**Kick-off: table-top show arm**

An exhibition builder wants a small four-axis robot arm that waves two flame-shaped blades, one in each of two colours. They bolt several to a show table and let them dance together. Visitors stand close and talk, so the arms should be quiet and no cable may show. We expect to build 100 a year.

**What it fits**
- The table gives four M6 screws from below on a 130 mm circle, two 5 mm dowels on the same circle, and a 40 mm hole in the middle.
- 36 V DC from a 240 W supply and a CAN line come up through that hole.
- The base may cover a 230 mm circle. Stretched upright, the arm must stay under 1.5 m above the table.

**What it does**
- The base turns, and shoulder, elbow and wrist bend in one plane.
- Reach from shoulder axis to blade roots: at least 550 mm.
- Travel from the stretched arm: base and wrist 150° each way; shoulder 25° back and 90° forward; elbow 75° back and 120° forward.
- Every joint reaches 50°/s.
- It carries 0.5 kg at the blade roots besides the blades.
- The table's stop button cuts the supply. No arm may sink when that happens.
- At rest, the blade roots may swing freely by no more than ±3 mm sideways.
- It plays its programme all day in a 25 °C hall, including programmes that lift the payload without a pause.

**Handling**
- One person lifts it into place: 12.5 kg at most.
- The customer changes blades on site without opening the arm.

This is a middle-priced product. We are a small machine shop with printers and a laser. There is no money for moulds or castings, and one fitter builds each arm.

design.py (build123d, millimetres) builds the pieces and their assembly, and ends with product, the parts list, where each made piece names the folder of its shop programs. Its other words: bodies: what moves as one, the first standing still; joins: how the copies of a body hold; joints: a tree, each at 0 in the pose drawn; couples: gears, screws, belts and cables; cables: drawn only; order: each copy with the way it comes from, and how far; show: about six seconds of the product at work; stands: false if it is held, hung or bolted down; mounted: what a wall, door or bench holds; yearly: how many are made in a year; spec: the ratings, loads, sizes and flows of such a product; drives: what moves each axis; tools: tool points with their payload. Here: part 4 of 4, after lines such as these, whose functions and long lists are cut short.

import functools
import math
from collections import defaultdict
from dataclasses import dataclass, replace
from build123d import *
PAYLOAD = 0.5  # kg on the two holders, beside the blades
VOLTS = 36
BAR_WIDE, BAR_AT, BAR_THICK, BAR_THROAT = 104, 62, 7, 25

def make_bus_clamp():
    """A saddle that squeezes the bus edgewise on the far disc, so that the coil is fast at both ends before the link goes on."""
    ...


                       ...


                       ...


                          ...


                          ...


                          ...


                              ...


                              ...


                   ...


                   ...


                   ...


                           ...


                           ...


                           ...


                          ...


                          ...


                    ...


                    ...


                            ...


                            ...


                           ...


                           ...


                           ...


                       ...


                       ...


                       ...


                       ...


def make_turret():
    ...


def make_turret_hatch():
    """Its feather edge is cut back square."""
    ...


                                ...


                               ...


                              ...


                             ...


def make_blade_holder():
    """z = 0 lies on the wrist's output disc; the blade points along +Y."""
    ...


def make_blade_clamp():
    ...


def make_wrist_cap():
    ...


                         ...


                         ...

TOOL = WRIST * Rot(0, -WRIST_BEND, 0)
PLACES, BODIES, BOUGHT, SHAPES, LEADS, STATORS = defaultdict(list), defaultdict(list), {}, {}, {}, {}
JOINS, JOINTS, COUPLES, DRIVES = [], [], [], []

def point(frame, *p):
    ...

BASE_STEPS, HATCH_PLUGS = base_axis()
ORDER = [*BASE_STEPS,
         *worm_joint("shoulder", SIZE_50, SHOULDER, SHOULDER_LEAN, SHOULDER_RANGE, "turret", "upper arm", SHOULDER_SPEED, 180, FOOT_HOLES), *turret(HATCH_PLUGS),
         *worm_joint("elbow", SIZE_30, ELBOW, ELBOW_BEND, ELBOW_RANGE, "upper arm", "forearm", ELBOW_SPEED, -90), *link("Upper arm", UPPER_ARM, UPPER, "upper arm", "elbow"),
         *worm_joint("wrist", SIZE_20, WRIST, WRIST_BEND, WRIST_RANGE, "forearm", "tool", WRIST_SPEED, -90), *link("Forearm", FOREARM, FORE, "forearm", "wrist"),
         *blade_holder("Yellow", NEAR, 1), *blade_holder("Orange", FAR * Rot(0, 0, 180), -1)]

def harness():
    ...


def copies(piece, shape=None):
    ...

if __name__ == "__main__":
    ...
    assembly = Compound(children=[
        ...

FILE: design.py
        *copies("Hub 50", make_hub_50()),  # Hub 50
        *copies("Worm wheel 50", make_worm_wheel_50()),  # Worm wheel 50
        *copies("Slide ring 50", make_slide_ring_50()),  # Slide ring 50
        *copies("Far slide ring 50", make_far_slide_ring_50()),  # Far slide ring 50
        *copies("Output disc 50", make_output_disc_50()),  # Output disc 50
        *copies("Cable guard 50", make_cable_guard_50()),  # Cable guard 50
        *copies("Turret", make_turret()),  # Turret
        *copies("Turret hatch", make_turret_hatch()),  # Turret hatch
        *copies("Housing 30", make_housing_30()),  # Housing 30
        *copies("Motor flange 30", make_motor_flange_30()),  # Motor flange 30
        *copies("Worm 30", make_worm_30()),  # Worm 30
        *copies("Hub 30", make_hub_30()),  # Hub 30
        *copies("Slide ring 30", make_slide_ring_30()),  # Slide ring 30
        *copies("Far slide ring 30", make_far_slide_ring_30()),  # Far slide ring 30
        *copies("Output disc 30", make_output_disc_30()),  # Output disc 30
        *copies("Cable guard 30", make_cable_guard_30()),  # Cable guard 30
        *copies("Upper arm near half", make_upper_arm_near_half()),  # Upper arm near half
        *copies("Upper arm far half", make_upper_arm_far_half()),  # Upper arm far half
        *copies("Hub cup 50", make_hub_cup_50()),  # Hub cup 50
        *copies("Hub cap 50", make_hub_cap_50()),  # Hub cap 50
        *copies("Housing 20", make_housing_20()),  # Housing 20
        *copies("Motor flange 20", make_motor_flange_20()),  # Motor flange 20
        *copies("Worm 20", make_worm_20()),  # Worm 20
        *copies("Hub 20", make_hub_20()),  # Hub 20
        *copies("Worm wheel 20", make_worm_wheel_20()),  # Worm wheel 20
        *copies("Slide ring 20", make_slide_ring_20()),  # Slide ring 20
        *copies("Output disc 20", make_output_disc_20()),  # Output disc 20
        *copies("Cable guard 20", make_cable_guard_20()),  # Cable guard 20
        *copies("Forearm near half", make_forearm_near_half()),  # Forearm near half
        *copies("Forearm far half", make_forearm_far_half()),  # Forearm far half
        *copies("Hub cup 30", make_hub_cup_30()),  # Hub cup 30
        *copies("Hub cap 30", make_hub_cap_30()),  # Hub cap 30
        *copies("Blade holder", make_blade_holder()),  # Blade holder
        *copies("Blade clamp", make_blade_clamp()),  # Blade clamp
        *copies("Bus clamp", make_bus_clamp()),  # Bus clamp
        *copies("Wrist cap", make_wrist_cap()),  # Wrist cap
        *copies("Yellow blade", make_yellow_blade()),  # Yellow blade
        *copies("Orange blade", make_orange_blade()),  # Orange blade
        *copies("Base motor caps"),  # Base motor caps
        *copies("Base motor shaft"),  # Base motor shaft
        *copies("Base motor stator"),  # Base motor stator
        *copies("Bearing 6000 inner ring"),  # Bearing 6000 inner ring
        *copies("Bearing 6000 outer ring"),  # Bearing 6000 outer ring
        *copies("Bearing 608 inner ring"),  # Bearing 608 inner ring
        *copies("Bearing 608 outer ring"),  # Bearing 608 outer ring
        *copies("Bearing 6802 inner ring"),  # Bearing 6802 inner ring
        *copies("Bearing 6802 outer ring"),  # Bearing 6802 outer ring
        *copies("Bearing 6806 inner ring"),  # Bearing 6806 inner ring
        *copies("Bearing 6806 outer ring"),  # Bearing 6806 outer ring
        *copies("Bearing 685 inner ring"),  # Bearing 685 inner ring
        *copies("Bearing 685 outer ring"),  # Bearing 685 outer ring
        *copies("Bearing 698 inner ring"),  # Bearing 698 inner ring
        *copies("Bearing 698 outer ring"),  # Bearing 698 outer ring
        *copies("Board spacer"),  # Board spacer
        *copies("Bore circlip"),  # Bore circlip
        *copies("Bore circlip 22"),  # Bore circlip 22
        *copies("Bore circlip 26"),  # Bore circlip 26
        *copies("Bus plug"),  # Bus plug
        *copies("Bus socket"),  # Bus socket
        *copies("Bush M3"),  # Bush M3
        *copies("Bush M4"),  # Bush M4
        *copies("Bush M6"),  # Bush M6
        *copies("Button screw M3x16"),  # Button screw M3x16
        *copies("Button screw M4x12"),  # Button screw M4x12
        *copies("Cable clip"),  # Cable clip
        *copies("Countersunk screw M3x12"),  # Countersunk screw M3x12
        *copies("Countersunk screw M3x8"),  # Countersunk screw M3x8
        *copies("Countersunk screw M4x16"),  # Countersunk screw M4x16
        *copies("Countersunk screw M5x12"),  # Countersunk screw M5x12
        *copies("Countersunk screw M5x18"),  # Countersunk screw M5x18
        *copies("Coupling hub 14"),  # Coupling hub 14
        *copies("Coupling hub 20"),  # Coupling hub 20
        *copies("Coupling spider 14"),  # Coupling spider 14
        *copies("Coupling spider 20"),  # Coupling spider 20
        *copies("Dowel 3x40"),  # Dowel 3x40
        *copies("Dowel 4x16"),  # Dowel 4x16
        *copies("Dowel 6x24"),  # Dowel 6x24
        *copies("Driver chip"),  # Driver chip
        *copies("Elbow motor caps"),  # Elbow motor caps
        *copies("Elbow motor shaft"),  # Elbow motor shaft
        *copies("Elbow motor stator"),  # Elbow motor stator
        *copies("Encoder plug"),  # Encoder plug
        *copies("Encoder socket"),  # Encoder socket
        *copies("Forearm gauze"),  # Forearm gauze
        *copies("Hatch gauze"),  # Hatch gauze
        *copies("Heat pad"),  # Heat pad
        *copies("Heat sink"),  # Heat sink
        *copies("Index magnet"),  # Index magnet
        *copies("Insert M3"),  # Insert M3
        *copies("Insert M4"),  # Insert M4
        *copies("Insert M5"),  # Insert M5
        *copies("Insert M6"),  # Insert M6
        *copies("Large washer"),  # Large washer
        *copies("Motor heat pad"),  # Motor heat pad
        *copies("Motor heat sink"),  # Motor heat sink
        *copies("Motor plug"),  # Motor plug
        *copies("Motor socket"),  # Motor socket
        *copies("Ring magnet 20"),  # Ring magnet 20
        *copies("Ring magnet 30"),  # Ring magnet 30
        *copies("Ring magnet 50"),  # Ring magnet 50
        *copies("Screw M2x6"),  # Screw M2x6
        *copies("Screw M3x10"),  # Screw M3x10
        *copies("Screw M3x16"),  # Screw M3x16
        *copies("Screw M3x20"),  # Screw M3x20
        *copies("Screw M3x6"),  # Screw M3x6
        *copies("Screw M4x16"),  # Screw M4x16
        *copies("Screw M4x20"),  # Screw M4x20
        *copies("Screw M5x20"),  # Screw M5x20
        *copies("Screw M6x16"),  # Screw M6x16
        *copies("Screw M6x25"),  # Screw M6x25
        *copies("Sensor socket"),  # Sensor socket
        *copies("Set screw M3x4"),  # Set screw M3x4
        *copies("Set screw M4x6"),  # Set screw M4x6
        *copies("Shaft circlip 10"),  # Shaft circlip 10
        *copies("Shaft circlip 8"),  # Shaft circlip 8
        *copies("Shoulder motor caps"),  # Shoulder motor caps
        *copies("Shoulder motor shaft"),  # Shoulder motor shaft
        *copies("Shoulder motor stator"),  # Shoulder motor stator
        *copies("Slip ring housing"),  # Slip ring housing
        *copies("Slip ring rotor"),  # Slip ring rotor
        *copies("Socket insert"),  # Socket insert
        *copies("Socket pins"),  # Socket pins
        *copies("Socket shell"),  # Socket shell
        *copies("Tapping screw 2.9x8"),  # Tapping screw 2.9x8
        *copies("Terminator plug"),  # Terminator plug
        *copies("Thermistor"),  # Thermistor
        *copies("Thermistor plug"),  # Thermistor plug
        *copies("Thermistor socket"),  # Thermistor socket
        *copies("Turret gauze"),  # Turret gauze
        *copies("Upper arm gauze"),  # Upper arm gauze
        *copies("Worm shim"),  # Worm shim
        *copies("Wrist motor caps"),  # Wrist motor caps
        *copies("Wrist motor shaft"),  # Wrist motor shaft
        *copies("Wrist motor stator"),  # Wrist motor stator
    ])

ABS, ACETAL, ALUMINIUM, BRASS, STEEL, PRINTED = "ABS", "acetal (POM)", "aluminium 6061-T6", "brass C360", "free-cutting steel 11SMnPb30", "ASA"
SHEET_STEEL = "steel DC01"
BLACK, ORANGE, ANODISED = "black plastic", "#f2600f plastic", "#1e1e20 anodised"
MADE = {
    "Base plate": (ALUMINIUM, ANODISED), "Post": (STEEL, "blackened steel"), "Bearing spacer": (ALUMINIUM, "aluminium"), "Deck": (ALUMINIUM, "aluminium"),
    "Base worm": (ALUMINIUM, "grey anodised aluminium"), "Base motor flange": (ALUMINIUM, "aluminium"), "Turret": (PRINTED, BLACK),
    **{f"{piece} {n}": entry for n in (50, 30, 20) for piece, entry in {
        "Housing": (ACETAL, BLACK), "Slide ring": (ACETAL, BLACK), "Hub": (ALUMINIUM, "aluminium"), "Output disc": (ALUMINIUM, "aluminium" if n == 50 else ANODISED),
        "Worm wheel": (ACETAL, "#e8e0c0 plastic"), "Worm": (ALUMINIUM, "grey anodised aluminium"), "Motor flange": (ALUMINIUM, "#f2700f paint" if n == 30 else ANODISED)}.items()},
    **{f"Hub {kind} {n}": (ABS, ORANGE) for n in (50, 30) for kind in ("cup", "cap")},
    **{f"{label} {side} half": (PRINTED, BLACK) for label in ("Upper arm", "Forearm") for side in ("near", "far")},
    "Blade holder": (PRINTED, BLACK), "Wrist cap": (PRINTED, "#8c8888 plastic"), "Yellow blade": (ABS, "#f5c211 plastic"), "Orange blade": (ABS, ORANGE),
    "Bearing sleeve": (ALUMINIUM, "aluminium"), "Driver board": ("FR4", "green plastic"), "Encoder board": ("FR4", "green plastic"),
    "Cable bung": ("rubber EPDM", "black rubber"), "End cap": (ALUMINIUM, "aluminium"), "Drive bush": (BRASS, "brass"), "Turret hatch": (PRINTED, BLACK),
    **{f"Cable guard {n}": (PRINTED, BLACK) for n in (50, 30, 20)}, "Bus clamp": (PRINTED, BLACK), "Blade clamp": (SHEET_STEEL, "blackened steel"),
    **{f"Far slide ring {n}": (ACETAL, BLACK) for n in (50, 30)},
}

product = {
    "name": "Four-axis worm-gear robot arm with flame blades",
    "yearly": 100,
    "pieces": {name: {"folder": name.lower().replace(" ", "_"), "material": material, "finish": finish} for name, (material, finish) in MADE.items()} | BOUGHT,
    "bodies": BODIES,
    # Slide fits have no join: the outer rings of the arm's upper worm bearings, and in the base the lower one's outer and the upper one's inner ring
    "joins": JOINS,
    "joints": sorted(JOINTS, key=lambda joint: joint["name"].endswith("worm")),
    "couples": COUPLES,
    "drives": DRIVES,
    # The payload is counted between the two holders, at the blades' roots
    "tools": [{"on": "Blade holder-1", "at": point(TOOL, 0, 0, BAR_AT), "payload_kg": PAYLOAD}],

    # Rails: 36 V from a 240 W supply with a 6.3 A fuse and a brake chopper in the cabinet under the table, through the socket in the post
    #   (36 V, 0 V, CAN H, CAN L). All four motors at pull-out and top speed take 200 W, 5.5 A. No mains enters the arm.
    #   3.3 V, 0.15 A, from a step-down converter on each driver board, for its controller, memory, CAN transceiver and encoder.
    # Bus: through the slip ring in the post (four rings for each pole, two for CAN), then in ready-made lengths of flat FEP cable, 4 x 0.5 mm2, 1.4 x 5.6,
    #   from plug to plug of the driver boards of base, shoulder, elbow and wrist. Nothing is spliced: the plugs pass the joints' ways and hubs, the links'
    #   channels are open to the split plane, and the last board carries the terminator. The contacts bear 6.5 A, and each board has a 5 A fuse.
    #   In shoulder and elbow the bus is a coil, which bends on its flat side and doesn't twist; these two lengths are listed with their thickness.
    # Motors: each has its own driver board, with two bridges for 5 A peak, and its own four-core lead to the motor plug.
    #   Base 1.7 A on board 1, shoulder 3.5 A on board 2, elbow 2.1 A on board 3, wrist 0.8 A on board 4.
    #   At these full currents the bridges lose 1.1, 4, 1.6 and 0.4 W: the first two mainly through vias and pads into the deck,
    #   the others through their sinks and boards to the air in their vented links.
    # Encoders: one board at each wheel, with a seven-core lead (3.3 V, SPI, reference) to the encoder plug of the same driver board. It reads the angle
    #   within a pair of the ring magnet's poles, and the index magnet gives the zero. The driver writes its count of pairs to a ferroelectric memory
    #   at every change and when the rail falls, and checks it whenever the mark passes.
    # Stop: the red button on the table opens a two-channel safety relay with manual reset in the cabinet. The axes are ramped down at once,
    #   and after 0.5 s its contactors cut the 36 V.
    # There are no brakes yet. The wrist needs a spring-applied one, for its worm may creep; whether the worms hold shoulder and elbow has to be tested.
    # Heat: there is no fan. Windings are off at rest. In motion the driver's auto-torque gives a motor 1.2 times the current that its load asks, and at least
    #   0.3 of the full one: lifting and lowering the payload without a pause, the shoulder's motor loses 9 W and the elbow's 7 W (24 and 14 W at full current).
    #   The shoulder's heat goes through a pad into the deck, the elbow's through a finned sink to the room.
    #   A thermistor on each stator has a two-core lead to its driver board. At 65 C the arm slows down; at 70 C, or with a broken lead, it stops until the fault is gone.
    "cables": harness(),
    "order": ORDER,
    "show": [{"move": {"base": 45, "shoulder": -22, "elbow": -45, "wrist": 50}, "seconds": 1.2},
             {"move": {"base": -20, "shoulder": 30, "elbow": 10, "wrist": -45}, "seconds": 1.7},
             {"move": {"base": -35, "shoulder": 45, "elbow": 25, "wrist": -120}, "seconds": 1.3},
             {"move": {"base": 0, "shoulder": 0, "elbow": 0, "wrist": 0}, "seconds": 2.1}],
    "stands": False,
    "mounted": ["Base plate-1"],
    "spec": {"grams": 10000, "volts": VOLTS, "watts": 240, "mates": [["Base plate-1", "PCD 130"]]},
}
